**Kick-off: bare frame kit for a 5-inch FPV quadcopter**

Schools, technical colleges and flying clubs want a frame that students can build, wire and repair. They start with full-throttle runs on a tethered stand, then fly outdoors. We sell the frame from our catalogue without electronics and expect 3,000 a year. Price matters a great deal; this is a cheap product.

**It must accept**
- Four 22 mm-stator motors: four M3 screws on a 16 mm circle, 7 mm free for the shaft clip, three 20 AWG leads each. Propellers are 127 mm.
- Board stacks on 30.5 or 20 mm squares, M3.
- A 19 or 22 mm wide camera with M2 side screws, tilting 0 to 45 degrees.
- A video unit of 44 × 37.8 × 14.4 mm, with its sockets reachable.
- Two SMA antenna sockets and a receiver's T antenna.
- A battery under two 20 mm straps.

**Targets**
- Frame mass: 170 g at most.
- Outline swept by the propellers: within 350 × 300 mm, with at least 5 mm between tips.
- No propeller in the middle 100 degrees of the camera's horizontal view.
- Thrust: 15 N at each motor.
- Battery and action camera: 0.36 kg on top, through 8 g pull-outs. The complete aircraft weighs about 750 g.
- A 100 N vertical knock at any motor must not break the frame.
- Students solder beside the frame, so its broad surfaces must not conduct.
- One hexagon key fits all the frame's screws. Damage at one end must be repairable without dismantling the other end's structure.

We have the usual resources of a model-kit maker: sawing, turning, milling, routing, laser cutting, printing and assembly benches, with outside suppliers for moulding, casting, pressing, extrusion, sheet metal, finishing and fasteners.

The designer's answer:

Positions are in mm from the centre of the board stack: x to the side, y toward the tail, so the nose is at negative y.

**1. Put the motors where the camera cannot see them**

A true X with a 222 mm diagonal puts the motors on a 157 mm square. With the camera's tilt axis at y = -62.5, its propellers leave only about 52° of clear view. It loses.

I move the front motors out and back, to (±92.5, -44), and put the rear ones at (±85.5, 89.5). From the tilt axis a front motor lies 101° off the nose at 94 mm. Its 63.5 mm propeller radius covers 42° either side of that line. The clear view is 2 × 59 = 118°.

The closest motors, front to rear on one side, are √(7² + 133.5²) = 133.7 mm apart, so the tips clear by 6.7 mm. The swept outline is 312 × 261 mm. The price is balance: the mean thrust line is at y = 23, so the battery must sit toward the tail.

**2. Make each pair of arms one piece**

Four separate arms would waste less when one breaks. But each would have to pass its full bending moment, about 15 N × 80 mm = 1.2 N·m, into the deck through its own root, which calls for more screws or a clamp plate. In a one-piece pair the left and right moments meet in the middle. I choose a front and a rear boomerang, and accept that a break costs a pair.

The arms are 11 mm wide and 6 mm thick. Less the 0.5 mm chamfers, the section modulus is about 65 mm³. The rear arm governs: 15 N × 80.5 mm / 65 mm³ = 19 MPa.

**3. Choose the sheet, and face what it costs**

Carbon-epoxy sheet is the strong choice, and the parts are sized for it, but it conducts and costs far more. Phenolic laminate insulates, routes cleanly and suits the price, so the lightly loaded top and camera plates are cut from it.

Its weakness is a crash. At about 110 MPa bending strength a phenolic rear arm would break at 110 × 65 / 80.5 = 89 N, short of the 100 N target. It is also soft: with 7 GPa, full thrust would lift a rear motor by 15 × 80.5³ / (3 × 7,000 × 194) = 1.9 mm. I estimate its first resonance near 75 Hz, low enough to trouble the flight controller.

The arms and deck are therefore glass-epoxy, which insulates and takes about 340 MPa along its weave. A 100 N knock gives 174 MPa of bending in the deck and 100 × 80.5 / 65 = 124 MPa in the rear arms, which are cut diagonally from the sheet to follow the weave. With about 18 GPa the lift falls to 0.7 mm and the resonance rises to some 120 Hz, which must be tested before the frame flies. Glass-epoxy is a fifth heavier than carbon, which adds about 51 cm³ × 0.3 g/cm³ = 15 g, so the frame has to be weighed.

**4. Stack the electronics in a 35 mm bay**

The video unit could go behind the boards. Between the rear middle standoffs and the tail standoffs there is at most 37 mm, and the unit's shorter side is 37.8 mm. So it hangs over the boards, in a cradle 17 mm deep under the top plate. That leaves 18 mm for the stack.

- **Deck:** 3 mm. If it alone carries the front pair's thrust to a mass centred at y = 23, the row of outer stack holes sees 30 N × 59 mm. Over 22.6 mm of net width that is 52 MPa.
- **Top plate:** 2.5 mm. Battery and camera press with 0.36 × 9.81 × 8 = 28 N. As a point load in the middle of the 72 mm span, over 18 mm of net width, this gives 27 MPa.
- **Standoffs:** aluminium 7075-T6, four of 35 mm at the ends and four of 29 mm on top of the arms. If a rear pair tips about the front edge of its root, each standoff screw pulls 30 × 68.5 / (2 × 15) = 69 N. A 100 N knock at one motor could pull 100 × 68.5 / 15 = 457 N through one screw, still well within the 1,560 N proof load of even a class 4.8 M3.

**5. Hold two camera widths without brackets**

Two 1.5 mm plates stand in slots in the deck and the top plate. They are 0.05 mm taller than the bay, so the top plate clamps them without screws. The plates' height, the standoffs' length and the front arms' thickness must together vary by less than that, or the plates can rattle. Their inner faces are 22 mm apart. Soft 1 mm inserts reduce this to 20 mm, which suits a 19 mm camera with a washer each side. The second M2 screw runs in a 45° arc.

Nose standoffs 25 mm apart on centres would stop a 22 mm body and leave a 19 mm one no play at their 6 mm ends. So they stand 30 mm apart, with 24 mm between the ends, and the nose is widened to suit.

The pivot is 17.5 mm above the deck. At 22.3 mm the corner of a square 19 mm body centred on it would reach 22.3 + 13.4 = 35.7 mm at 45°, just past the roof at 35 mm. Now even a square 22 mm body swings between 17.5 − 15.6 = 1.9 mm and 17.5 + 15.6 = 33.1 mm. Longer bodies, or bodies off centre, must be tried.

**6. Put soft material where things grip or hit**

TPU serves for the motor guards, bumpers, camera inserts, cradle and antenna holders. The guards' top skins lie under the motors, but the motor screws' heads bear directly on the arm, so only the top skin lies under the clamp. Soft material there could let the screws slacken, and a motor working loose could hurt a student. So 1 mm aluminium spacers, pressed into the skin round the screws, carry the clamp through it. The bumper screws likewise have shoulders that seat on the deck.

The cradle grips the unit by 0.3 mm. Its brass inserts are as long as its ears are thick and bear on the top plate, so tightening does not crush the ears.

The rear hood holds two SMA sockets on facets leaning 15° and 35°, so the antennas diverge. A lower fork carries the receiver's T antenna.

The battery lies on an EPDM mat. With its studs the mat is 2 mm high, just above the 1.65 mm screw heads.

**7. Guide the motor leads**

The leads run through polycarbonate ducts taped to the arms. Inside they are 8 × 2.4 mm, enough for three leads of about 1.8 mm side by side. They are closed, so the leads must be threaded before soldering.

**Making 3,000 a year**

- **Arms and plates:** routed from sheet. Inside corners need a cutter radius. All but the camera plates are turned over for the lower chamfer.
- **TPU pieces:** injection moulded. Printing avoids tools, but the shop's printer takes no TPU, and this volume, with twelve soft pieces a frame, justifies moulds. Pockets and cross holes are placed so that slides can draw.
- **Standoffs:** turned, tapped at both ends and anodised.
- **Ducts:** one extruded section, sawn to 51 and 64 mm.
- **Mat:** pressed with its studs and openings.
- **Bought:** 24 M3 screws, four press nuts, four brass inserts and sixteen aluminium spacers. Every screw takes a 2 mm key.

**Assembly and repair**

1. Press the nuts into the arms, lay both pairs on the deck and screw them down from below.
2. Fit the short standoffs, then the bumpers and long standoffs.
3. Slide the receiver fork and then the antenna hood over the tail standoffs.
4. Key the inserts into the camera plates and stand these in the deck.
5. Screw the cradle under the top plate, lower the plate and drive its eight screws.
6. Add the mat and guards, press the spacers into the guards, and add the ducts.

Screws from below get threadlocker; the top ones go in dry, so the standoffs stay put when the plate comes off. To change a pair of arms, remove the top plate and four screws from below. The other pair stays, but the damaged pair's motor leads must be unsoldered.

**Check against the brief**

| Target | Verdict |
|---|---|
| Mass 170 g | On the limit, to be weighed: 51 cm³ × 1.85 g/cm³ = 95 g of glass-epoxy, 56 g of other made pieces and 19 g of bought ones give about 170 g. Missed once the action camera has its mount, so its grams, and those of a tether anchorage or a thicker deck, must come off the top plate or the TPU pieces |
| Swept outline 350 × 300 mm | Met: 312 × 261 mm |
| Tip gap 5 mm | Met: 6.7 mm nominal. 0.1 mm of play at the nut screws can shift each motor by 0.5 mm, and its own screws by 0.1 mm more, which leaves 133.7 − 127 − 1.2 = 5.5 mm at worst. With the rear motors 1 mm further forward it would be 4.5 mm |
| 100° free of propellers | Met: 118°. A lens on the tilt axis would see the nose standoffs, so it must reach forward |
| 15 N thrust | Strength met: 19 MPa in the arm, 52 MPa in the deck, against about 340 MPa. Vibration to be tested |
| Tethered stand | Not shown: the frame has no anchorage for the tether yet. It must be drawn and worked out for 4 × 15 = 60 N |
| 0.36 kg at 8 g | Strength met: 27 MPa in the top plate, against about 110 MPa. Missed for the action camera, which has no mount of its own; it needs one under the front top screws, worked out for 8 g. Whether the battery can sit far enough back to balance a camera there must still be checked |
| 100 N knock | Met in the rear arm: 124 MPa against about 340 MPa. Not shown in the deck: if it alone carries a front knock, twist adds 3 × 100 × 92.5 / (22.6 × 3²) = 136 MPa of shear to the 174 MPa of bending. The share of the top plate and standoffs must be worked out, and the deck thickened if that is too little |
| Tilt 0 to 45° | Met for square 19 and 22 mm bodies centred on the pivot; clearance to be tested for other shapes |
| Motors, boards, video unit, antennas, straps | Met at nominal size: 16 mm screw circle, 7 mm shaft hole, both board squares, 6.5 mm SMA holes, eyes for the T antenna, and 37 and 35 mm of room for the two straps, the first at most 1.7 mm thick. Reach to the video unit's sockets, through 37 × 12.4 mm side windows and the open ends, must be tried |
| Broad surfaces insulate | Met; screws, spacers and standoffs are still metal |
| One key | Met: 2 mm |
| Repair at one end | Missed as drawn: the other arms stay, but the top plate spans both ends, and lifting it also frees the camera plates. Will the buyer accept this, or pay for a split top plate? |
| Outdoor flight | Thrust strength met with glass-epoxy arms and deck; the deck's twist must be worked out and the resonance tested first |
| Low price | Not costed: the moulds for nine TPU shapes and the glass-epoxy sheet must be priced first |

One more weak spot: the deck has only 1.65 mm of sheet outside the 30.5 mm stack holes and beside the camera plates' slots. These edges belong in the sum for the knock, and must be widened if they fail it.

The model that follows has neither the action camera's mount nor the tether's anchorage yet. Its release waits for both, for the weighing, the costing and the open sums and tests, and for the buyer's answer on the top plate.

design.py (build123d, millimetres) builds the pieces and their assembly, and ends with product, the parts list, where each made piece names the folder of its shop programs. Its other words: bodies: what moves as one, the first standing still; joins: how the copies of a body hold; joints: a tree, each at 0 in the pose drawn; order: each copy with the way it comes from, and how far; carries: the load of its use; yearly: how many are made in a year; spec: the ratings, loads, sizes and flows of such a product; drives: what moves each axis; tools: tool points with their payload.

FILE: design.py
"""Bare frame kit of a 5-inch deadcat FPV quadcopter. The nose points to -y."""
import math
from functools import cache

from build123d import *


# ---- Materials
GLASS_SHEET = "glass-epoxy laminate"  # the rear arms are cut diagonally, to follow its weave
LAMINATE = "phenolic laminate"
SOFT = "TPU"
MAT_RUBBER = "rubber EPDM"
DRAFT = 1
SOFT_R = 0.6
SOFT_GRIP = 0.3  # interference across every press fit in TPU

# ---- Layers
BOTTOM_T = 3
ARM_T = 6
TOP_T = 2.5
SPACING = 35  # clear height between bottom and top plate
BUMPER_FLOOR = 2.5
Z_BOTTOM = BUMPER_FLOOR  # it stands on its two bumpers
Z_DECK = Z_BOTTOM + BOTTOM_T
Z_ARM = Z_DECK + ARM_T
Z_ROOF = Z_DECK + SPACING
Z_TOP = Z_ROOF + TOP_T

# ---- Stations on the left side, as (x, y); the right side is their mirror image
FRONT_MOTOR, FRONT_SWEEP = (92.5, -44), -10
REAR_MOTOR, REAR_SWEEP = (85.5, 89.5), 40
NOSE_POST = (15, -72)  # a 22 mm camera tilts between the two
FRONT_POST = (12.5, -36)
REAR_POST = (12.5, 36)
TAIL_POST = (10.5, 78)
FRONT_NUT = (18, -28)
REAR_NUT = (18.8, 26.8)
CRADLE_SCREW = (12.5, 27)  # and the same toward the nose

# ---- Routed sheet
M3_CLEAR = 3.2
M2_CLEAR = 2.2
CORNER_R = 1.5
WINDOW_R = 0.8
PLATE_CHAMFER = 0.3
ARM_CHAMFER = 0.5

# ---- Bottom plate: left half of the outline, from nose to tail
NOSE_EDGE = [(0, -78), (11.5, -75.5), (15.7, -76.5), (18.3, -74), (18.3, -69.5), (15, -64.5)]
WAIST_EDGE = [(15, -43.5), (26, -39), (26, -28), (22, -23.5), (18.5, -21), (18.5, -13), (15.3, -10), (15.3, 10), (18.5, 13),
              (18.5, 20.5), (23.4, 21.8), (27, 25.7), (27, 34), (21, 41.5), (14, 44.5)]
TAIL_EDGE = [(14, 70), (14, 80), (12, 82), (8.5, 82), (4.5, 77.8), (0, 76.5)]
STACK_PITCHES = (30.5, 20)  # the two standard squares of flight controller stacks, M3
NOSE_WINDOW = [(0, -73.2), (7.5, -70.3), (7.5, -64.5), (0, -60)]
BOTTOM_MIDDLE_WINDOWS = [
    NOSE_WINDOW,
    [(0, -50.5), (5, -47.5), (0, -44.5)],
    [(0, -20), (4, -17.5), (4, -13.5), (0, -11)],
    [(0, 11), (4, 13.5), (4, 17.5), (0, 20)],
    [(0, 50), (5, 54), (5, 63.5), (0, 66.5)],
]
BOTTOM_SIDE_WINDOWS = [[(1.5, -57.5), (8, -61.3), (8, -57.3), (1.5, -53.5)]]
TIE_SLOT_AT, TIE_SLOT_L, TIE_SLOT_W = (9, 60), 7.5, 3  # cable ties for the receiver, in both plates
MIDDLE_SLOT_AT = (4, 0)  # and under the stack

# ---- Top plate
TOP_EDGE = [(0, -60.5), (7.5, -63.5), (11.5, -67), (11.5, -73.7), (13.7, -76), (16.2, -76), (18.3, -73.7), (18.3, -68), (15.8, -64),
            (15.8, -40.5), (16.6, -38), (16.6, -25),
            (14.2, -21), (14.2, 21), (16.6, 25), (16.6, 38), (14.2, 42), (14.2, 80), (12, 82), (9, 82), (7, 79.5), (5, 75), (0, 72.5)]
TOP_MIDDLE_WINDOWS = [
    [(0, -22), (3.5, -20), (3.5, -15.5), (0, -13.5)],
    [(0, -6), (5.2, -3), (5.2, 3), (0, 6)],
    [(0, 13.5), (3.5, 15.5), (3.5, 20), (0, 22)],
    [(0, 38), (3.3, 41.5), (0, 45)],
    [(0, 57), (2.8, 59), (2.8, 62), (0, 64)],
]
TOP_SIDE_WINDOWS = [
    [(2.2, -41.5), (4.8, -45), (8, -41.5), (5.5, -38)],
    [(2, -35), (5, -33.5), (6.3, -24.5), (2, -27)],
    [(5.6, -20.5), (9, -19), (9, -12), (5.6, -10)],
    [(5.6, 10), (9, 12), (9, 19), (5.6, 20.5)],
    [(2, 27), (6.3, 24.5), (5, 33.5), (2, 35)],
    [(2, 51.5), (7.5, 42), (10.5, 44), (4.7, 53.5)],
    [(2, 65.8), (5, 65.3), (10, 68.7), (9, 71.8), (2, 68.5)],
]
CSK_D, CSK_H = 6, 1.5  # cone of a DIN 7991 M3 head

# ---- Arms: two boomerangs. The pad is given from the motor's centre, along and across the arm
ARM_W = 11
PAD = [(-7.7, -9.1), (14, -12.4), (19.3, -9.5), (12.5, -3.3), (11.4, 5.3), (8.3, 9.3), (-7.7, 9.3)]
PAD_NECK = -17
MOTOR_PCD = 16  # the 16 x 16 M3 pattern of 22xx and 23xx motors
SHAFT_CLEAR = 8  # for the shaft's clip
FRONT_ROOT = ([(0, -43.5), (9.5, -41.5), (14.5, -43.5)], [(22, -23.5), (18, -22.3), (9, -26), (0, -27)])
FRONT_BEAM = (63.5, 68)  # from the motor to where the beam's two edges meet the root
REAR_ROOT = ([(0, 27), (10, 26), (18, 21), (23.3, 22), (26.7, 26)], [(14.5, 43.5), (9.5, 41.5), (0, 43.5)])
REAR_BEAM = (80.5, 79)
NUT_D, NUT_H = 5.56, 1.5  # M3 broaching nut for laminates, KF2 type
NUT_HOLE_D, NUT_SHANK_H = 4.2, 1.5
NUT_SHANK_D = NUT_HOLE_D + 0.08  # the knurl's teeth stand out to 4.7 and cut into the hole; drawn plain
NUT_POCKET_D, NUT_POCKET_H = 5.8, 2.5  # keeps nut and screw tip below the motor wires

# ---- Camera plates and inserts, as (y, height above the deck)
CAMERA_GAP = 20  # between the inserts; a 19 mm camera takes a washer each side, a 22 mm one no inserts
CAMERA_T, CAMERA_R = 1.5, 1
INSERT_T = 1
CAMERA_NIP = 0.05  # the top plate clamps both plates by their shoulders before it seats on the standoffs
CAMERA_H = SPACING + CAMERA_NIP
CAMERA_EDGE = [(-45, 0), (-45.5, 7), (-49, 14), (-49, 20), (-45.5, 28), (-45, CAMERA_H),
               (-65.5, CAMERA_H), (-65, 20.7), (-69.2, 16.2), (-69.2, 11.2), (-66, 4.2), (-68, 2), (-68, 0)]
CAMERA_WINDOWS = [[(-50.5, 30.3), (-58.5, 30.7), (-61, 27), (-52.7, 19)], [(-50, 4.2), (-60, 4.2), (-54.7, 13.5)]]
PIVOT = (-62.5, 17.5)  # a square 22 mm body clears deck and roof at full tilt
TILT_R, TILT_RANGE = 6, 45  # the camera's second M2 screw runs in this arc
TAB_Y, TAB_L = -55, 9
TAB_DOWN, TAB_UP, TAB_LEAD = 2.8, 1.5, 0.4
TAB_RELIEF_D = 1.8  # at the roots of the tabs
SLOT_PLAY = 0.1  # the tabs go in by hand, and are trapped between bottom and top plate
SLOT_L, SLOT_W = TAB_L + SLOT_PLAY, CAMERA_T + SLOT_PLAY
SLOT_DEPTH = TAB_UP + 0.2  # blind, in the top plate's underside
CAMERA_X = CAMERA_GAP / 2 + INSERT_T + CAMERA_T / 2
INSERT_MARGIN = 0.3
KEY_GRIP = SOFT_GRIP / 2  # a side
KEY_RIM, KEY_HOLLOW = 1.5, 1.3

# ---- Standoffs
POST_END_D, POST_WAIST_D = 6, 5
POST_END_L, POST_TAPER_L = 5, 2
POST_CHAMFER = 0.3
THREAD_D, THREAD_PITCH = 3, 0.5
THREAD_DEPTH, CORE_DEPTH, DRILL_POINT = 8, 10, 118
CORE_D = THREAD_D - THREAD_PITCH
LONG_POST, SHORT_POST = SPACING, SPACING - ARM_T

# ---- Motor guards and bumpers
SOFT_WALL = 1.2
GUARD_SKIN = 1
GUARD_EDGE_R = 0.4
GUARD_MOUTH = -8.5  # the wall ends here, in a bead at each side
GUARD_ENTRY = (-9.5, PAD[-1][1])  # the straight way in between the beads; the horn, which is wider, keeps the guard on
GUARD_BEAD_D = 1.8
GUARD_TONGUE = (-19, 3.2)
GUARD_OPENING = 27  # clears the full width of the skins
SPACER_D = 6  # a hard ring round each motor screw carries the clamp through the top skin
GUARD_SHAFT_D, GUARD_SCREW_D = 7, SPACER_D - SOFT_GRIP
GUARD_HEAD_D = 6.2  # in the lower skin: the heads of the M3 motor screws bear on the arm itself
HORN_WINDOW = [(-5.7, -7.9), (19.3, -6.6)]  # inner edge of a window in the lower skin, for the core that forms the wall along the horn
FRONT_BUMPER_END, REAR_BUMPER_END = -67.4, 73.4
STEP_D, STEP_H = 5, 0.8  # the bumper screws' shoulder, which bears on the bottom plate
STEP_HEAD_D, STEP_HEAD_H = 7, 1.3  # their flat head only keeps the bumper on, and lies inside its sole
BUMPER_WEB = STEP_H + 0.1  # nipped under the head
BUMPER_PLAY = 0.2

# ---- Cradle in two like halves. Its room is a little smaller than the video unit, which it grips
VIDEO_UNIT = (44, 37.8, 14.4)
UNIT_L, UNIT_W, UNIT_H = (size - SOFT_GRIP for size in VIDEO_UNIT)
UNIT_R = 1.5  # takes a plain box with corners of this radius or more
CRADLE_CORNER = (2.2, 1.4)
CRADLE_FLOOR, RAIL_T = 1.2, 1.7  # a battery strap passes between the unit and the top plate
CRADLE_H = CRADLE_FLOOR + UNIT_H + RAIL_T
LEDGE_W = 5.3
SIDE_WINDOW = (37, 12.4)
FLANGE = [(16.6, 18.5), (7.8, 22.5), (7.8, 29), (10.5, 31.7), (14.3, 31.7)]  # one end; a 20 mm strap comes up between the two
FLANGE_CORNER_Y = 28.3
FLANGE_T = 4
FLANGE_SLOT_Y, FLANGE_SLOT = 25.2, (4.4, 1.4, 2.5)  # cores out each ear from the side
# A flanged, knurled M3 insert is heat-set into each ear from below. It is as long as the ear is thick, and bears on the top plate
EAR_NUT_D, EAR_NUT_FLANGE_D, EAR_NUT_FLANGE_T = 4.6, 6.3, 0.6

# ---- Antenna holders on the tail standoffs
SLEEVE_D, SLEEVE_BORE = 7.9, POST_END_D - SOFT_GRIP
SMA_D, SMA_AF = 6.5, 8  # panel hole and hexagon of an SMA bulkhead socket, IEC 61169-15
SMA_PANEL, SMA_SEAT_H = 1.6, 2.8  # the wall under its nut, and the seat that grips its hexagon
HOOD_DROP, HOOD_SLEEVE_H = 10, 7.5  # how far the hood and its sleeves reach below the top plate
HOOD_FRONT, HOOD_CREASE = 82.3, (91.5, 12.3)  # y of its face, and (y, height) of the crease across its back
# The back has one facet for each socket. They stand over 12 mm apart and diverge; the upper one's lead dives through the top plate's notch
HOOD_LEANS, SOCKET_FROM_CREASE = (15, 35), 6.2
HOOD_EDGE = [(12.2, 0), (11.9, 9.5), (8.7, 15), (5.6, 22.4)]  # (x, height)
HOOD_BEVEL = [(12.6, 85), (8.9, 94.4)]  # its rear corners, seen from above
HOOD_ROOM = [(6.3, 0), (6.3, 15), (4.6, 19)]
HOOD_R, HOOD_ROOM_R, HOOD_BACK_R = 2.5, 1, 1.2
HOOD_CORE_AT, HOOD_CORE_D, HOOD_CORE_H = (8.8, 86), 2.6, 7.5  # cores out each cheek from below
FORK_H = 8.4
FORK_EDGE = [(0, 82.3), (5.6, 82.3), (6.8, 78), (14.2, 78), (16.2, 100), (11.3, 100), (6, 84.3), (0, 84.3)]
FORK_WINDOW = [(7.8, 85), (13.2, 82.8), (13.9, 91.5), (10, 91.5)]
FORK_TIP_R = 3.5
FORK_EYE_Y, FORK_EYE = 95.7, (5.5, 4.2)  # takes the bar of a T antenna
FORK_TIE_Y, FORK_TIE = 87, (2.8, 1.6)  # a slot from each side into the window, for a cable tie

# ---- Wire covers
COVER_W, COVER_H, COVER_WALL = 9.6, 4, 0.8
COVER_FOOT_R, COVER_TOP_R = 1.2, 2.5
COVER_START = 20.5  # from the motor
FRONT_COVER_L, REAR_COVER_L = 51, 64

# ---- Battery mat
MAT_T = 1.6
MAT_R = 0.6
MAT_EDGE = [(0, -28), (14.2, -22), (14.2, 20.5), (9, 24.5), (9, 37.5), (14.2, 41), (14.2, 51), (0, 58)]
MAT_MIDDLE_WINDOWS = [
    [(0, -23.5), (9.2, -19.5), (9.2, -12), (4.8, -9.8), (0, -12.5)],
    [(0, -6.7), (5.8, -3.3), (5.8, 3.3), (0, 6.7)],
    [(0, 12.5), (4.8, 9.8), (9.2, 12), (9.2, 19.5), (0, 23.5)],
    [(0, 28.5), (5.5, 25.3), (5.2, 33.5), (3, 34.5), (0, 31.8)],
    [(0, 37.7), (3.6, 41.5), (0, 45.3)],
]
MAT_SIDE_WINDOWS = [[(1.8, 51), (7.5, 41), (11, 44), (4.7, 53.2)]]
STUD_PITCH, STUD_D, STUD_H = 1.7, 1, 0.4

# ---- Screws
SCREW_TOP, SCREW_END, SCREW_ARM, SCREW_POST = 8, 10, 8, 14  # lengths
HEAD_D, HEAD_H, HEAD_RIM = 5.7, 1.65, 0.3  # ISO 7380 M3
KEY_AF, KEY_DEPTH, TIP_CHAMFER = 2, 1.1, 0.35


def mirrored(points):
    return [(-x, y) for x, y in reversed(points)]


def whole(half):
    """The closed outline of which half is the left side."""
    return half + [p for p in mirrored(half) if p[0]]


def pairs(*stations):
    return [(side * x, y) for x, y in stations for side in (1, -1)]


def windows(middle, side):
    return [whole(w) for w in middle] + side + [mirrored(w) for w in side]


def outline(points, radius=0, grow=0):
    """A polygon with round corners, grown evenly all round."""
    turn = sum(a[0] * b[1] - a[1] * b[0] for a, b in zip(points, points[1:] + points[:1]))
    points = points if turn > 0 else points[::-1]
    corners = []
    for a, b, c in zip(points[-1:] + points, points, points[1:] + points[:1]):
        u, v = (Vector(b) - Vector(a)).normalized(), (Vector(c) - Vector(b)).normalized()
        if u.cross(v).length > 1e-6:
            corners.append(Vector(b) + (u + v).cross(Vector(0, 0, 1)) * (grow / (1 + u.dot(v))))
    with BuildSketch() as sketch:
        Polygon(*corners, align=None)
        if radius:
            fillet(sketch.vertices(), radius)
    return sketch.sketch


def on_arm(motor, sweep, along, across=0):
    c, s = math.cos(math.radians(sweep)), math.sin(math.radians(sweep))
    return motor[0] + along * c - across * s, motor[1] + along * s + across * c


def end_edges(part):
    """The outer edges of a plate's underside and top."""
    return [e for end in (0, -1) for e in part.faces().sort_by(Axis.Z)[end].outer_wire().edges()]


STANDING = (Align.CENTER, Align.CENTER, Align.MIN)
HANGING = (Align.CENTER, Align.CENTER, Align.MAX)
BOTTOM_EDGE = whole(NOSE_EDGE + WAIST_EDGE + TAIL_EDGE)
END_POSTS = pairs(NOSE_POST, TAIL_POST)
MIDDLE_POSTS = pairs(FRONT_POST, REAR_POST)
ARM_NUTS = pairs(FRONT_NUT, REAR_NUT)
CRADLE_SCREWS = pairs(CRADLE_SCREW, (CRADLE_SCREW[0], -CRADLE_SCREW[1]))
STACK_HOLES = [p for pitch in STACK_PITCHES for p in pairs((pitch / 2, pitch / 2), (pitch / 2, -pitch / 2))]
TAB_SLOTS = pairs((CAMERA_X, TAB_Y))
MOTOR_SCREWS = [(MOTOR_PCD / 2 * math.cos(math.radians(a)), MOTOR_PCD / 2 * math.sin(math.radians(a))) for a in range(45, 360, 90)]


def tab_slots():
    """The camera plates' slots. A cross cut at each end leaves a flat for the tab to bear on."""
    with BuildSketch() as sketch:
        with Locations(*TAB_SLOTS):
            Rectangle(SLOT_W, SLOT_L)
            with GridLocations(0, SLOT_L - SLOT_W, 1, 2):
                SlotOverall(2 * SLOT_W, SLOT_W)
    return sketch.sketch


def make_bottom_plate():
    with BuildPart() as plate:
        extrude(outline(BOTTOM_EDGE, CORNER_R), BOTTOM_T)
        chamfer(end_edges(plate), PLATE_CHAMFER)
        with BuildSketch():
            for window in windows(BOTTOM_MIDDLE_WINDOWS, BOTTOM_SIDE_WINDOWS):
                add(outline(window, CORNER_R))
            with Locations(*END_POSTS, *MIDDLE_POSTS, *ARM_NUTS, *STACK_HOLES):
                Circle(M3_CLEAR / 2)
            add(tab_slots())
            with Locations(*pairs(TIE_SLOT_AT, MIDDLE_SLOT_AT)):
                SlotOverall(TIE_SLOT_L, TIE_SLOT_W, rotation=90)
        extrude(amount=BOTTOM_T, mode=Mode.SUBTRACT)
    return plate.part


def make_top_plate():
    with BuildPart() as plate:
        extrude(outline(whole(TOP_EDGE), CORNER_R), TOP_T)
        chamfer(end_edges(plate), PLATE_CHAMFER)
        with BuildSketch():
            for window in windows(TOP_MIDDLE_WINDOWS, TOP_SIDE_WINDOWS):
                add(outline(window, WINDOW_R))
            with Locations(*END_POSTS, *MIDDLE_POSTS):
                Circle(M3_CLEAR / 2)
            with Locations(*pairs(TIE_SLOT_AT)):
                SlotOverall(TIE_SLOT_L, TIE_SLOT_W, rotation=90)
        extrude(amount=TOP_T, mode=Mode.SUBTRACT)
        with Locations(*[(x, y, TOP_T) for x, y in CRADLE_SCREWS]):
            CounterSinkHole(M3_CLEAR / 2, CSK_D / 2, counter_sink_angle=90)
        extrude(tab_slots(), SLOT_DEPTH, dir=(0, 0, 1), mode=Mode.SUBTRACT)
    return plate.part


def boomerang(motor, sweep, root, beam, horn, post, nut):
    """A pair of arms in one piece. horn: 1 if the pad's long horn points to the nose, -1 to the tail."""
    pad = PAD if horn > 0 else [(u, -v) for u, v in reversed(PAD)]
    limb = [(-beam[0], -ARM_W / 2), (PAD_NECK, -ARM_W / 2), *pad, (PAD_NECK, ARM_W / 2), (-beam[1], ARM_W / 2)]
    half = root[0] + [on_arm(motor, sweep, *p) for p in limb] + root[1]
    with BuildPart() as arm:
        extrude(outline(whole(half), CORNER_R), ARM_T)
        chamfer(end_edges(arm), ARM_CHAMFER)
        with BuildSketch():
            with Locations(*pairs(motor)):
                Circle(SHAFT_CLEAR / 2)
            with Locations(*pairs(post, *[on_arm(motor, sweep, *p) for p in MOTOR_SCREWS])):
                Circle(M3_CLEAR / 2)
        extrude(amount=ARM_T, mode=Mode.SUBTRACT)
        with Locations(*[(x, y, ARM_T) for x, y in pairs(nut)]):
            CounterBoreHole(NUT_HOLE_D / 2, NUT_POCKET_D / 2, NUT_POCKET_H)
    return arm.part


def make_front_arm():
    return boomerang(FRONT_MOTOR, FRONT_SWEEP, FRONT_ROOT, FRONT_BEAM, 1, FRONT_POST, FRONT_NUT)


def make_rear_arm():
    return boomerang(REAR_MOTOR, REAR_SWEEP, REAR_ROOT, REAR_BEAM, -1, REAR_POST, REAR_NUT)


def camera_holes():
    """The pivot, and the arc for the screw that locks the tilt."""
    with BuildSketch() as sketch:
        with BuildLine(mode=Mode.PRIVATE) as arc:
            CenterArc(PIVOT, TILT_R, -90, -TILT_RANGE)
        SlotArc(arc.edge(), M2_CLEAR)
        with Locations(PIVOT):
            Circle(M2_CLEAR / 2)
    return sketch.sketch


def make_camera_plate():
    with BuildPart() as plate:
        with BuildSketch() as blank:
            add(outline(CAMERA_EDGE, CAMERA_R))
            with Locations((TAB_Y, -TAB_DOWN)):
                Rectangle(TAB_L, TAB_DOWN + CAMERA_H + TAB_UP, align=(Align.CENTER, Align.MIN))
            levels = blank.vertices().group_by(Axis.Y)
            chamfer(levels[0] + levels[-1], TAB_LEAD)
            with Locations((TAB_Y, CAMERA_H / 2)):
                with GridLocations(TAB_L + TAB_RELIEF_D, CAMERA_H, 2, 2):
                    Circle(TAB_RELIEF_D / 2, mode=Mode.SUBTRACT)
            for window in CAMERA_WINDOWS:
                add(outline(window, CAMERA_R), mode=Mode.SUBTRACT)
            add(camera_holes(), mode=Mode.SUBTRACT)
        extrude(amount=CAMERA_T)
    return plate.part


def make_left_insert():
    """A soft pad on the camera plate's inner face; its two hollow keys fill the plate's windows."""
    with BuildPart() as insert:
        extrude(outline(CAMERA_EDGE, CAMERA_R, -INSERT_MARGIN), INSERT_T, dir=(0, 0, -1))
        for window in CAMERA_WINDOWS:
            extrude(outline(window, CAMERA_R + KEY_GRIP, KEY_GRIP), CAMERA_T)
            with BuildSketch(Plane.XY.offset(CAMERA_T)):
                add(outline(window, SOFT_R, -KEY_RIM))
            extrude(amount=-KEY_HOLLOW, mode=Mode.SUBTRACT)
        extrude(camera_holes(), INSERT_T, dir=(0, 0, -1), mode=Mode.SUBTRACT)
    return insert.part


def make_right_insert():
    with BuildPart() as insert:
        add(make_left_insert())
        mirror(about=Plane.XY, mode=Mode.REPLACE)
    return insert.part


def standoff(length):
    end, waist, c = POST_END_D / 2, POST_WAIST_D / 2, POST_CHAMFER
    point = CORE_DEPTH + CORE_D / 2 / math.tan(math.radians(DRILL_POINT / 2))
    half = [(0, point), (CORE_D / 2, CORE_DEPTH), (CORE_D / 2, THREAD_DEPTH), (THREAD_D / 2, THREAD_DEPTH), (THREAD_D / 2, 0),
            (end - c, 0), (end, c), (end, POST_END_L), (waist, POST_END_L + POST_TAPER_L)]
    with BuildPart() as post:
        with BuildSketch(Plane.XZ):
            Polygon(*half, *[(r, length - z) for r, z in reversed(half)], align=None)
        revolve(axis=Axis.Z)
    return post.part


def make_long_standoff():
    return standoff(LONG_POST)


def make_short_standoff():
    return standoff(SHORT_POST)


def guard_room():
    """What lies between a guard's two skins: the motor pad, and the open mouth toward the body."""
    low, high = GUARD_ENTRY
    with BuildSketch() as sketch:
        add(outline([(PAD_NECK, -ARM_W / 2), *PAD, (PAD_NECK, ARM_W / 2)], CORNER_R))
        with Locations((GUARD_MOUTH, low)):
            Rectangle(-GUARD_MOUTH, high - low, align=Align.MIN)
        with Locations((GUARD_MOUTH, 0)):
            Rectangle(-2 * PAD_NECK, GUARD_OPENING, align=(Align.MAX, Align.CENTER))
    return sketch.sketch


def horn_window():
    """The part of the pocket that is wider than the guard's mouth. The lower skin is open there."""
    start, tip = HORN_WINDOW
    with BuildSketch() as sketch:
        add(guard_room())
        add(outline([start, tip, (tip[0], -GUARD_OPENING), (start[0], -GUARD_OPENING)]), mode=Mode.INTERSECT)
    return sketch.sketch


def make_motor_guard():
    """A sock for the front left and the rear right motor pad. Its top skin holds the spacers under the motor."""
    tip, tongue = GUARD_TONGUE[0] + SOFT_WALL, GUARD_TONGUE[1] - SOFT_WALL / 2
    half, r = ARM_T / 2 + GUARD_SKIN, GUARD_BEAD_D / 2
    with BuildPart() as guard:
        extrude(outline([(tip, -tongue), *PAD, (tip, tongue)], CORNER_R + SOFT_WALL / 2, SOFT_WALL), half, taper=DRAFT)
        fillet(guard.faces().sort_by(Axis.Z)[-1].edges(), GUARD_EDGE_R)
        with BuildSketch():
            with Locations((PAD[0][0], GUARD_ENTRY[0] - SOFT_R), (PAD[-1][0], GUARD_ENTRY[1] + SOFT_R)):
                Circle(r)
        extrude(amount=half - GUARD_EDGE_R, taper=DRAFT)
        mirror(about=Plane.XY)
        extrude(guard_room(), ARM_T / 2, both=True, mode=Mode.SUBTRACT)
        Hole(GUARD_SHAFT_D / 2)
        with Locations(*MOTOR_SCREWS):
            Hole(GUARD_SCREW_D / 2)
        with BuildSketch():
            add(horn_window())
            with Locations(*MOTOR_SCREWS):
                Circle(GUARD_HEAD_D / 2)
        extrude(amount=-half, mode=Mode.SUBTRACT)
    return guard.part


def make_mirrored_guard():
    """The same for the front right and the rear left pad."""
    with BuildPart() as guard:
        add(make_motor_guard())
        mirror(about=Plane.XZ, mode=Mode.REPLACE)
    return guard.part


def bumper(edge, end, post):
    """A tray under one end of the bottom plate, with a rim round its edge. z = 0 is the plate's top."""
    with BuildPart() as tray:
        extrude(outline(whole(edge), CORNER_R, SOFT_WALL), BOTTOM_T + BUMPER_FLOOR, dir=(0, 0, -1), taper=DRAFT)
        split(bisect_by=Plane((0, end, 0), z_dir=(0, end, 0)))
        extrude(outline(BOTTOM_EDGE, CORNER_R), BOTTOM_T, dir=(0, 0, -1), mode=Mode.SUBTRACT)
        extrude(outline(whole(NOSE_WINDOW), CORNER_R, SOFT_R), BOTTOM_T + BUMPER_FLOOR, dir=(0, 0, -1), mode=Mode.SUBTRACT)
        with Locations(*[Location((x, y, -BOTTOM_T - BUMPER_FLOOR), (180, 0, 0)) for x, y in pairs(post)]):
            CounterBoreHole((STEP_D + BUMPER_PLAY) / 2, (STEP_HEAD_D + BUMPER_PLAY) / 2, BUMPER_FLOOR - BUMPER_WEB)
    return tray.part


def make_front_bumper():
    return bumper(NOSE_EDGE + WAIST_EDGE[:1], FRONT_BUMPER_END, NOSE_POST)


def make_rear_bumper():
    return bumper(WAIST_EDGE[-1:] + TAIL_EDGE, REAR_BUMPER_END, TAIL_POST)


def unit_room():
    """What the video unit fills."""
    with BuildPart() as room:
        with BuildSketch(Plane.XY.offset(-RAIL_T)):
            RectangleRounded(UNIT_W, UNIT_L, UNIT_R)
        extrude(amount=-UNIT_H)
    return room.part


def make_cradle_half():
    """A channel round one long side of the video unit, hung under the top plate by two ears. z = 0 is its top."""
    lean = CRADLE_H * math.tan(math.radians(DRAFT))
    side, end = UNIT_W / 2 + SOFT_WALL + lean, UNIT_L / 2 + SOFT_WALL + lean
    corner = [(side, end - CRADLE_CORNER[1]), (side - CRADLE_CORNER[0], end)]
    ear = FLANGE + [(side, FLANGE_CORNER_Y)]
    x, y = CRADLE_SCREW
    with BuildPart() as half:
        extrude(outline(whole([(u, -v) for u, v in reversed(corner)] + corner), SOFT_R), CRADLE_H, dir=(0, 0, -1), taper=DRAFT)
        split(bisect_by=Plane.YZ.offset(UNIT_W / 2 - LEDGE_W))
        with BuildSketch():
            Rectangle(2 * FLANGE[0][0], 2 * FLANGE[0][1])
        extrude(amount=-RAIL_T, mode=Mode.SUBTRACT)
        extrude(outline(ear + [(u, -v) for u, v in reversed(ear)], SOFT_R), FLANGE_T, dir=(0, 0, -1), taper=DRAFT)
        add(unit_room(), mode=Mode.SUBTRACT)
        with BuildSketch(Plane.YZ):
            with Locations((0, -RAIL_T - UNIT_H / 2)):
                RectangleRounded(*SIDE_WINDOW, SOFT_R)
        extrude(amount=UNIT_W, mode=Mode.SUBTRACT)
        with BuildSketch(Plane.YZ.offset(side)):
            with Locations((FLANGE_SLOT_Y, -FLANGE_T / 2), (-FLANGE_SLOT_Y, -FLANGE_T / 2)):
                Rectangle(*FLANGE_SLOT[:2])
        extrude(amount=-FLANGE_SLOT[2], mode=Mode.SUBTRACT)
        with Locations((x, y), (x, -y)):
            Hole((EAR_NUT_D - SOFT_GRIP) / 2, FLANGE_T)
    return half.part


def socket_plane(lean, along):
    """The hood's back at one socket; z points along the antenna."""
    facet = Plane((0, *HOOD_CREASE), x_dir=(-1, 0, 0), z_dir=Vector(0, 1, 0).rotate(Axis.X, lean))
    return Plane(facet.location * Location((0, along, 0)))


SOCKETS = [socket_plane(lean, way * SOCKET_FROM_CREASE) for lean, way in zip(HOOD_LEANS, (-1, 1))]
HOOD_DEPTH = HOOD_BEVEL[-1][1] - HOOD_FRONT


def hood_room():
    """The hollow in the hood, open to the front and below."""
    with BuildPart() as room:
        with BuildSketch(Plane.XZ.offset(-HOOD_FRONT)):
            add(outline(whole([(HOOD_ROOM[0][0], -2 * HOOD_ROOM_R)] + HOOD_ROOM[1:]), HOOD_ROOM_R))
        extrude(amount=-HOOD_DEPTH, taper=DRAFT)
        for socket in SOCKETS:
            split(bisect_by=socket.offset(-SMA_PANEL - SMA_SEAT_H), keep=Keep.BOTTOM)
    return room.part


def hood_stays():
    """The two sleeves on the tail standoffs, and the webs that tie them to the hood's cheeks."""
    x, y = TAIL_POST
    reach, cheek = (SLEEVE_D + SLEEVE_BORE) / 4, HOOD_FRONT + SOFT_R
    web = [(x - reach, y), (x + reach, y), (HOOD_EDGE[1][0], cheek), (x - reach, cheek)]
    with BuildSketch() as sketch:
        add([outline(web), outline(mirrored(web))])
        with Locations(*pairs(TAIL_POST)):
            Circle(SLEEVE_D / 2)
    return sketch.sketch


def make_antenna_holder():
    """A hood behind the top plate for two SMA sockets, on two sleeves. z = 0 is its foot."""
    height = HOOD_EDGE[-1][1]
    with BuildPart() as holder:
        with BuildSketch(Plane.XZ.offset(-HOOD_FRONT)) as face:
            add(outline(whole(HOOD_EDGE)))
            fillet(face.vertices().filter_by_position(Axis.Y, 1, height), HOOD_R)
        extrude(amount=-HOOD_DEPTH - 1)
        extrude(outline(whole([(HOOD_BEVEL[0][0], HOOD_FRONT), *HOOD_BEVEL])), height + 1, taper=DRAFT, mode=Mode.INTERSECT)
        for socket in SOCKETS:
            split(bisect_by=socket, keep=Keep.BOTTOM)
        back = [f for f in holder.faces() if any(f.normal_at().dot(socket.z_dir) > 0.999 for socket in SOCKETS)]
        rim = [e for f in back for e in f.edges() if sum(e in g.edges() for g in back) == 1 and e.center().Z > 2 * HOOD_BACK_R]
        fillet(rim, HOOD_BACK_R)
        with BuildSketch(Plane.XY.offset(HOOD_DROP - HOOD_SLEEVE_H)):
            add(hood_stays())
        extrude(amount=HOOD_SLEEVE_H, taper=DRAFT)
        add(hood_room(), mode=Mode.SUBTRACT)
        with Locations(*pairs(TAIL_POST)):
            Hole(SLEEVE_BORE / 2)
        with Locations(*pairs(HOOD_CORE_AT)):
            Cylinder(HOOD_CORE_D / 2, HOOD_CORE_H, align=STANDING, mode=Mode.SUBTRACT)
        for socket in SOCKETS:
            with Locations(socket):
                Hole(SMA_D / 2, SMA_PANEL)
            with BuildSketch(socket.offset(-SMA_PANEL)) as seat:
                RegularPolygon((SMA_AF - SOFT_GRIP) / 2, 6, major_radius=False, rotation=30)
            extrude(amount=-SMA_SEAT_H, mode=Mode.SUBTRACT)
            # The seat's roof runs level, so that the mould's slide draws straight forward
            extrude(seat.sketch, 2 * SMA_SEAT_H, dir=(0, -1, 0), mode=Mode.SUBTRACT)
    return holder.part


def make_receiver_holder():
    """A fork low on the tail standoffs for the receiver's T antenna. z = 0 is its middle."""
    with BuildPart() as fork:
        extrude(outline(whole(FORK_EDGE)), FORK_H / 2, taper=DRAFT)
        with BuildSketch():
            with Locations(*pairs(TAIL_POST)):
                Circle(SLEEVE_D / 2)
        extrude(amount=FORK_H / 2, taper=DRAFT)
        fillet(fork.faces().sort_by(Axis.Z)[-1].edges().group_by(Axis.Y)[-1], FORK_TIP_R)
        for window in (FORK_WINDOW, mirrored(FORK_WINDOW)):
            extrude(outline(window, SOFT_R), FORK_H / 2, taper=-DRAFT, mode=Mode.SUBTRACT)
        mirror(about=Plane.XY)
        with Locations(*pairs(TAIL_POST)):
            Hole(SLEEVE_BORE / 2)
        with BuildSketch(Plane.YZ):
            with Locations((FORK_EYE_Y, 0)):
                SlotOverall(*FORK_EYE)
        extrude(amount=SPACING, both=True, mode=Mode.SUBTRACT)
        for side in (1, -1):
            with BuildSketch(Plane.YZ.offset(side * TAIL_POST[0])):
                with Locations((FORK_TIE_Y, 0)):
                    SlotOverall(*FORK_TIE)
            extrude(amount=side * SLEEVE_D, mode=Mode.SUBTRACT)
        with BuildSketch(Plane.XZ.offset(-TAIL_POST[1])):
            Circle(SMA_D / 2)
        extrude(amount=-FORK_H, mode=Mode.SUBTRACT)
    return fork.part


def cover_section():
    with BuildSketch() as section:
        for inset, mode in ((0, Mode.ADD), (COVER_WALL, Mode.SUBTRACT)):
            with BuildSketch(mode=mode) as ring:
                with Locations((0, COVER_H / 2)):
                    Rectangle(COVER_W - 2 * inset, COVER_H - 2 * inset)
                fillet(ring.vertices().group_by(Axis.Y)[0], COVER_FOOT_R - inset)
                fillet(ring.vertices().group_by(Axis.Y)[-1], COVER_TOP_R - inset)
    return section.sketch


def wire_cover(length):
    """A closed duct for three 20 AWG motor wires. Its flat floor is stuck to the arm."""
    with BuildPart() as cover:
        with BuildSketch(Plane.YZ):
            add(cover_section())
        extrude(amount=-length)
    return cover.part


def make_front_cover():
    return wire_cover(FRONT_COVER_L)


def make_rear_cover():
    return wire_cover(REAR_COVER_L)


def make_battery_mat():
    with BuildPart() as mat:
        with BuildSketch() as sheet:
            add(outline(whole(MAT_EDGE), MAT_R))
            for window in windows(MAT_MIDDLE_WINDOWS, MAT_SIDE_WINDOWS):
                add(outline(window, MAT_R), mode=Mode.SUBTRACT)
        extrude(amount=MAT_T)
        face, rim = sheet.face(), Compound(sheet.wires())
        step = STUD_PITCH * math.sin(math.radians(60))
        columns, rows = int(MAT_EDGE[1][0] / step), int(MAT_EDGE[-1][1] / STUD_PITCH)
        grid = [(i * step, (j + i % 2 / 2) * STUD_PITCH) for i in range(columns + 1) for j in range(-rows, rows + 1)]
        studs = [p for p in grid if face.is_inside(p) and rim.distance_to((*p, 0)) > 0.7 * STUD_D]
        with Locations(*[(x, y, MAT_T) for x, y in studs + [p for p in mirrored(studs) if p[0]]]):
            Cylinder(STUD_D / 2, STUD_H, align=STANDING)
    return mat.part


def screw(head, length, top):
    """An M3 screw with a 2 mm hexagon socket; head is the profile from the shank up to the rim."""
    r = THREAD_D / 2
    with BuildPart() as part:
        with BuildSketch(Plane.XZ):
            with BuildLine():
                Polyline((0, top), (0, -length), (r - TIP_CHAMFER, -length), (r, TIP_CHAMFER - length), *head)
                if top:
                    RadiusArc(head[-1], (r, top), -HEAD_D / 2)
                    Line((r, top), (0, top))
                else:
                    Line(head[-1], (0, top))
            make_face()
        revolve(axis=Axis.Z)
        with BuildSketch(Plane.XY.offset(top)):
            RegularPolygon(KEY_AF / 2, 6, major_radius=False)
        extrude(amount=-KEY_DEPTH, mode=Mode.SUBTRACT)
    return part.part


@cache
def make_button_screw(length):
    return screw([(THREAD_D / 2, 0), (HEAD_D / 2, 0), (HEAD_D / 2, HEAD_RIM)], length, HEAD_H)


def make_step_screw():
    """A low-head shoulder screw; z = 0 is the shoulder's face."""
    r, top = THREAD_D / 2, STEP_H + STEP_HEAD_H
    with BuildPart() as part:
        with BuildSketch(Plane.XZ):
            Polygon((0, top), (0, -SCREW_END), (r - TIP_CHAMFER, -SCREW_END), (r, TIP_CHAMFER - SCREW_END), (r, 0), (STEP_D / 2, 0),
                    (STEP_D / 2, STEP_H), (STEP_HEAD_D / 2, STEP_H), (STEP_HEAD_D / 2, top - HEAD_RIM), (STEP_HEAD_D / 2 - HEAD_RIM, top), align=None)
        revolve(axis=Axis.Z)
        with BuildSketch(Plane.XY.offset(top)):
            RegularPolygon(KEY_AF / 2, 6, major_radius=False)
        extrude(amount=-STEP_HEAD_H, mode=Mode.SUBTRACT)
    return part.part


def make_countersunk_screw():
    return screw([(THREAD_D / 2, -CSK_H), (CSK_D / 2, 0)], SCREW_TOP, 0)


def make_press_nut():
    with BuildPart() as nut:
        Cylinder(NUT_D / 2, NUT_H, align=STANDING)
        Cylinder(NUT_SHANK_D / 2, NUT_SHANK_H, align=HANGING)
        Hole(THREAD_D / 2)
    return nut.part


def make_cradle_nut():
    with BuildPart() as nut:
        Cylinder(EAR_NUT_D / 2, FLANGE_T, align=STANDING)
        Cylinder(EAR_NUT_FLANGE_D / 2, EAR_NUT_FLANGE_T, align=HANGING)
        Hole(THREAD_D / 2)
    return nut.part


def make_motor_spacer():
    with BuildPart() as ring:
        Cylinder(SPACER_D / 2, GUARD_SKIN, align=STANDING)
        Hole(M3_CLEAR / 2)
    return ring.part


def stations(motor, sweep, z, along=0):
    """The left and the right end of a boomerang, each with x pointing outward."""
    x, y = on_arm(motor, sweep, along)
    return [Location((x, y, z), (0, 0, sweep)), Location((-x, y, z), (0, 0, 180 - sweep))]


def upright(x):
    return Plane.YZ.offset(x).location * Location((0, Z_DECK, 0))


OVER = Location((0, 0, 0), (180, 0, 0))
FRONT_GUARDS = stations(FRONT_MOTOR, FRONT_SWEEP, Z_DECK + ARM_T / 2)
REAR_GUARDS = stations(REAR_MOTOR, REAR_SWEEP, Z_DECK + ARM_T / 2)
GUARD_PLACES = {"Motor guard": [FRONT_GUARDS[0], REAR_GUARDS[1]], "Mirrored guard": [FRONT_GUARDS[1], REAR_GUARDS[0]]}

if __name__ == "__main__":
    camera_plate, cradle_half = make_camera_plate(), make_cradle_half()
    guard, mirrored_guard = make_motor_guard(), make_mirrored_guard()
    long_standoff, short_standoff = make_long_standoff(), make_short_standoff()
    front_cover, rear_cover = make_front_cover(), make_rear_cover()
    step_screw, countersunk_screw = make_step_screw(), make_countersunk_screw()
    press_nut, cradle_nut, motor_spacer = make_press_nut(), make_cradle_nut(), make_motor_spacer()
    assembly = Compound(children=[
        Location((0, 0, Z_BOTTOM)) * make_bottom_plate(),  # Bottom plate-1
        Location((0, 0, Z_DECK)) * make_front_arm(),  # Front arm-1
        Location((0, 0, Z_DECK)) * make_rear_arm(),  # Rear arm-1
        Location((0, 0, Z_ROOF)) * make_top_plate(),  # Top plate-1
        *[upright(x - CAMERA_T / 2) * camera_plate for x, y in TAB_SLOTS],  # Camera plate
        upright(CAMERA_X - CAMERA_T / 2) * make_left_insert(),  # Left insert-1
        upright(CAMERA_T / 2 - CAMERA_X) * make_right_insert(),  # Right insert-1
        *[Location((x, y, Z_DECK)) * long_standoff for x, y in END_POSTS],  # Long standoff
        *[Location((x, y, Z_ARM)) * short_standoff for x, y in MIDDLE_POSTS],  # Short standoff
        *[Location((0, 0, Z_ROOF), (0, 0, turn)) * cradle_half for turn in (0, 180)],  # Cradle half
        Location((0, 0, Z_ROOF - HOOD_DROP)) * make_antenna_holder(),  # Antenna holder-1
        Location((0, 0, Z_DECK + FORK_H / 2)) * make_receiver_holder(),  # Receiver holder-1
        Location((0, 0, Z_DECK)) * make_front_bumper(),  # Front bumper-1
        Location((0, 0, Z_DECK)) * make_rear_bumper(),  # Rear bumper-1
        *[place * guard for place in GUARD_PLACES["Motor guard"]],  # Motor guard
        *[place * mirrored_guard for place in GUARD_PLACES["Mirrored guard"]],  # Mirrored guard
        *[place * front_cover for place in stations(FRONT_MOTOR, FRONT_SWEEP, Z_ARM, -COVER_START)],  # Front cover
        *[place * rear_cover for place in stations(REAR_MOTOR, REAR_SWEEP, Z_ARM, -COVER_START)],  # Rear cover
        Location((0, 0, Z_TOP)) * make_battery_mat(),  # Battery mat-1
        *[Location((x, y, Z_TOP)) * make_button_screw(SCREW_TOP) for x, y in END_POSTS + MIDDLE_POSTS],  # Top screw
        *[Location((x, y, Z_BOTTOM)) * OVER * step_screw for x, y in END_POSTS],  # Bumper screw
        *[Location((x, y, Z_BOTTOM)) * OVER * make_button_screw(SCREW_POST) for x, y in MIDDLE_POSTS],  # Standoff screw
        *[Location((x, y, Z_BOTTOM)) * OVER * make_button_screw(SCREW_ARM) for x, y in ARM_NUTS],  # Arm screw
        *[Location((x, y, Z_ARM - NUT_POCKET_H)) * press_nut for x, y in ARM_NUTS],  # Press nut
        *[Location((x, y, Z_TOP)) * countersunk_screw for x, y in CRADLE_SCREWS],  # Cradle screw
        *[Location((x, y, Z_ROOF - FLANGE_T)) * cradle_nut for x, y in CRADLE_SCREWS],  # Cradle nut
        *[place * Location((x, y, ARM_T / 2)) * motor_spacer for places in GUARD_PLACES.values() for place in places for x, y in MOTOR_SCREWS],  # Motor spacer
    ])


def made(folder, material, finish):
    return {"folder": folder, "material": material, "finish": finish}


def copies(name, *numbers):
    return [f"{name}-{n}" for n in numbers]


def put(names, way, travel):
    return {"put": names, "from": way, "travel": travel}


CARBON, BLACK, RED, SMOKE = "#2b2c30 plastic", "#25272e plastic", "#e3101a plastic", "#6a6260 clear plastic"
ANODISED = "#17181c anodised"
UP, DOWN, FOUR = [0, 0, 1], [0, 0, -1], (1, 2, 3, 4)
THRUST = 15  # newtons of one 2207 motor at full throttle
TOP_LOAD_KG = 0.36  # battery and action camera
PULL_OUT_G = 8  # four motors at full throttle on a 750 g aircraft

product = {
    "name": "5-inch deadcat FPV quadcopter frame",
    "yearly": 3000,
    "pieces": {
        "Bottom plate": made("bottom_plate", GLASS_SHEET, CARBON),
        "Top plate": made("top_plate", LAMINATE, CARBON),
        "Front arm": made("front_arm", GLASS_SHEET, CARBON),
        "Rear arm": made("rear_arm", GLASS_SHEET, CARBON),
        "Camera plate": made("camera_plate", LAMINATE, CARBON),
        "Left insert": made("left_insert", SOFT, RED),
        "Right insert": made("right_insert", SOFT, RED),
        "Long standoff": made("long_standoff", "aluminium 7075-T6", ANODISED),
        "Short standoff": made("short_standoff", "aluminium 7075-T6", ANODISED),
        "Cradle half": made("cradle_half", SOFT, RED),
        "Antenna holder": made("antenna_holder", SOFT, BLACK),
        "Receiver holder": made("receiver_holder", SOFT, BLACK),
        "Front bumper": made("front_bumper", SOFT, BLACK),
        "Rear bumper": made("rear_bumper", SOFT, BLACK),
        "Motor guard": made("motor_guard", SOFT, BLACK),
        "Mirrored guard": made("mirrored_guard", SOFT, BLACK),
        "Front cover": made("front_cover", "PC", SMOKE),
        "Rear cover": made("rear_cover", "PC", SMOKE),
        "Battery mat": made("battery_mat", MAT_RUBBER, "#2a2b2e rubber"),
        # The screws from below go in with medium threadlocker, which is not listed as a join
        # Those on top go in dry, so that the standoffs stay put when the top plate comes off.
        "Top screw": {"bought": f"ISO7380 M3x{SCREW_TOP}", "finish": "nickel"},
        "Bumper screw": {"bought": f"low-head socket shoulder screw {STEP_D} x {STEP_H}, M3x{SCREW_END}", "material": "steel", "finish": "nickel", "grams": 0.9,
                         "threads": [{"male": True, "d": THREAD_D, "pitch": THREAD_PITCH, "from": [0, 0, -2 * THREAD_PITCH], "to": [0, 0, -SCREW_END]}]},
        "Standoff screw": {"bought": f"ISO7380 M3x{SCREW_POST}", "finish": "nickel"},
        "Arm screw": {"bought": f"ISO7380 M3x{SCREW_ARM}", "finish": "nickel"},
        "Cradle screw": {"bought": f"countersunk socket screw DIN 7991 M3x{SCREW_TOP}", "material": "steel", "finish": "nickel", "grams": 0.5,
                         "threads": [{"male": True, "d": THREAD_D, "pitch": THREAD_PITCH, "from": [0, 0, -CSK_H], "to": [0, 0, -SCREW_TOP]}]},
        "Press nut": {"bought": "knurled broaching nut M3", "material": "steel", "finish": "blackened steel", "grams": 0.3,
                      "threads": [{"male": False, "d": THREAD_D, "pitch": THREAD_PITCH, "from": [0, 0, NUT_H], "to": [0, 0, -NUT_SHANK_H]}]},
        "Cradle nut": {"bought": f"flanged knurled heat-set insert M3x{FLANGE_T}", "material": "brass", "finish": "brass", "grams": 0.4,
                       "threads": [{"male": False, "d": THREAD_D, "pitch": THREAD_PITCH, "from": [0, 0, FLANGE_T], "to": [0, 0, -EAR_NUT_FLANGE_T]}]},
        "Motor spacer": {"bought": f"plain spacer ring for M3, {SPACER_D} x {GUARD_SKIN}", "material": "aluminium", "finish": ANODISED, "grams": 0.06},
    },
    "bodies": {"frame": []},
    "joins": [
        *[[nut, "Front arm-1", "press"] for nut in copies("Press nut", 1, 2)],
        *[[nut, "Rear arm-1", "press"] for nut in copies("Press nut", 3, 4)],
        *[[nut, "Cradle half-1", "press"] for nut in copies("Cradle nut", 1, 3)],
        *[[nut, "Cradle half-2", "press"] for nut in copies("Cradle nut", 2, 4)],
        ["Left insert-1", "Camera plate-1", "press"],
        ["Right insert-1", "Camera plate-2", "press"],
        *[[holder, post, "press"] for holder in ("Antenna holder-1", "Receiver holder-1") for post in copies("Long standoff", 3, 4)],
        # A guard is stretched over its pad's horn; in flight the buyer's motor, clamped on the spacers, holds it too
        *[[f"{guard}-1", "Front arm-1", "snap"] for guard in GUARD_PLACES],
        *[[f"{guard}-2", "Rear arm-1", "snap"] for guard in GUARD_PLACES],
        *[[spacer, guard, "press"] for i, guard in enumerate(f"{name}-{n}" for name in GUARD_PLACES for n in (1, 2))
          for spacer in copies("Motor spacer", *range(4 * i + 1, 4 * i + 5))],
        # Each cover is stuck down along its whole floor with 6 mm double-sided tape; the mat is self-adhesive
        *[[cover, "Front arm-1", "glue"] for cover in copies("Front cover", 1, 2)],
        *[[cover, "Rear arm-1", "glue"] for cover in copies("Rear cover", 1, 2)],
        ["Battery mat-1", "Top plate-1", "glue"],
    ],
    "joints": [],  # the kit is sold without motors and camera, and nothing in it moves
    "drives": [],
    # No supply, boards or cables come with the kit: the buyer's motor wires run through the four covers to the stack.
    "tools": [{"on": "Top plate-1", "at": [0, 0, Z_TOP], "payload_kg": TOP_LOAD_KG}],
    "carries": [{"on": ["Battery mat-1"], "newtons": round(TOP_LOAD_KG * 9.81 * PULL_OUT_G)}],
    "order": [
        {"put": ["Bottom plate-1"]},
        {"group": "front arm", "steps": [{"put": ["Front arm-1"]}, put(copies("Press nut", 1, 2), UP, 10)]},
        put(["@front arm"], UP, 15),
        {"group": "rear arm", "steps": [{"put": ["Rear arm-1"]}, put(copies("Press nut", 3, 4), UP, 10)]},
        put(["@rear arm"], UP, 15),
        put(copies("Arm screw", *FOUR), DOWN, 15),
        put(copies("Short standoff", *FOUR), UP, 15),
        put(copies("Standoff screw", *FOUR), DOWN, 20),
        put(["Front bumper-1", "Rear bumper-1"], DOWN, 10),
        put(copies("Long standoff", 1, 2), [0, -1, 0], 15),
        put(copies("Long standoff", 3, 4), UP, 15),
        put(copies("Bumper screw", *FOUR), DOWN, 15),
        put(["Receiver holder-1"], UP, 40),
        put(["Antenna holder-1"], UP, 15),
        {"group": "left cheek", "steps": [{"put": ["Camera plate-1"]}, put(["Left insert-1"], [-1, 0, 0], 5)]},
        {"put": ["@left cheek"], "path": [[0, 0, 4], [15, 0, 0]]},
        {"group": "right cheek", "steps": [{"put": ["Camera plate-2"]}, put(["Right insert-1"], [1, 0, 0], 5)]},
        {"put": ["@right cheek"], "path": [[0, 0, 4], [-15, 0, 0]]},
        {"group": "left cradle", "steps": [{"put": ["Cradle half-1"]}, put(copies("Cradle nut", 1, 3), DOWN, 20)]},
        {"group": "right cradle", "steps": [{"put": ["Cradle half-2"]}, put(copies("Cradle nut", 2, 4), DOWN, 20)]},
        {"group": "roof", "steps": [
            {"put": ["Top plate-1"]},
            put(["@left cradle"], DOWN, 10),
            put(["@right cradle"], DOWN, 10),
            put(copies("Cradle screw", *FOUR), UP, 12)]},
        put(["@roof"], UP, 30),
        put(copies("Top screw", *FOUR, 5, 6, 7, 8), UP, 12),
        put(["Battery mat-1"], UP, 10),
        *[put([f"{guard}-{n}"], list(place.x_axis.direction), 45) for guard, places in GUARD_PLACES.items() for n, place in enumerate(places, 1)],
        put(copies("Motor spacer", *range(1, 17)), UP, 10),
        put(copies("Front cover", 1, 2) + copies("Rear cover", 1, 2), UP, 10),
    ],
    "spec": {
        "grams": 170,
        "mates": [*[["Bottom plate-1", f"holes {pitch}"] for pitch in STACK_PITCHES], ["Front arm-1", f"PCD {MOTOR_PCD}"], ["Rear arm-1", f"PCD {MOTOR_PCD}"]],
        "loads": [{"on": arm, "newtons": THRUST, "way": UP, "at": [x, y, Z_ARM]}
                  for arm, motor in (("Front arm-1", FRONT_MOTOR), ("Rear arm-1", REAR_MOTOR)) for x, y in pairs(motor)],
    },
}
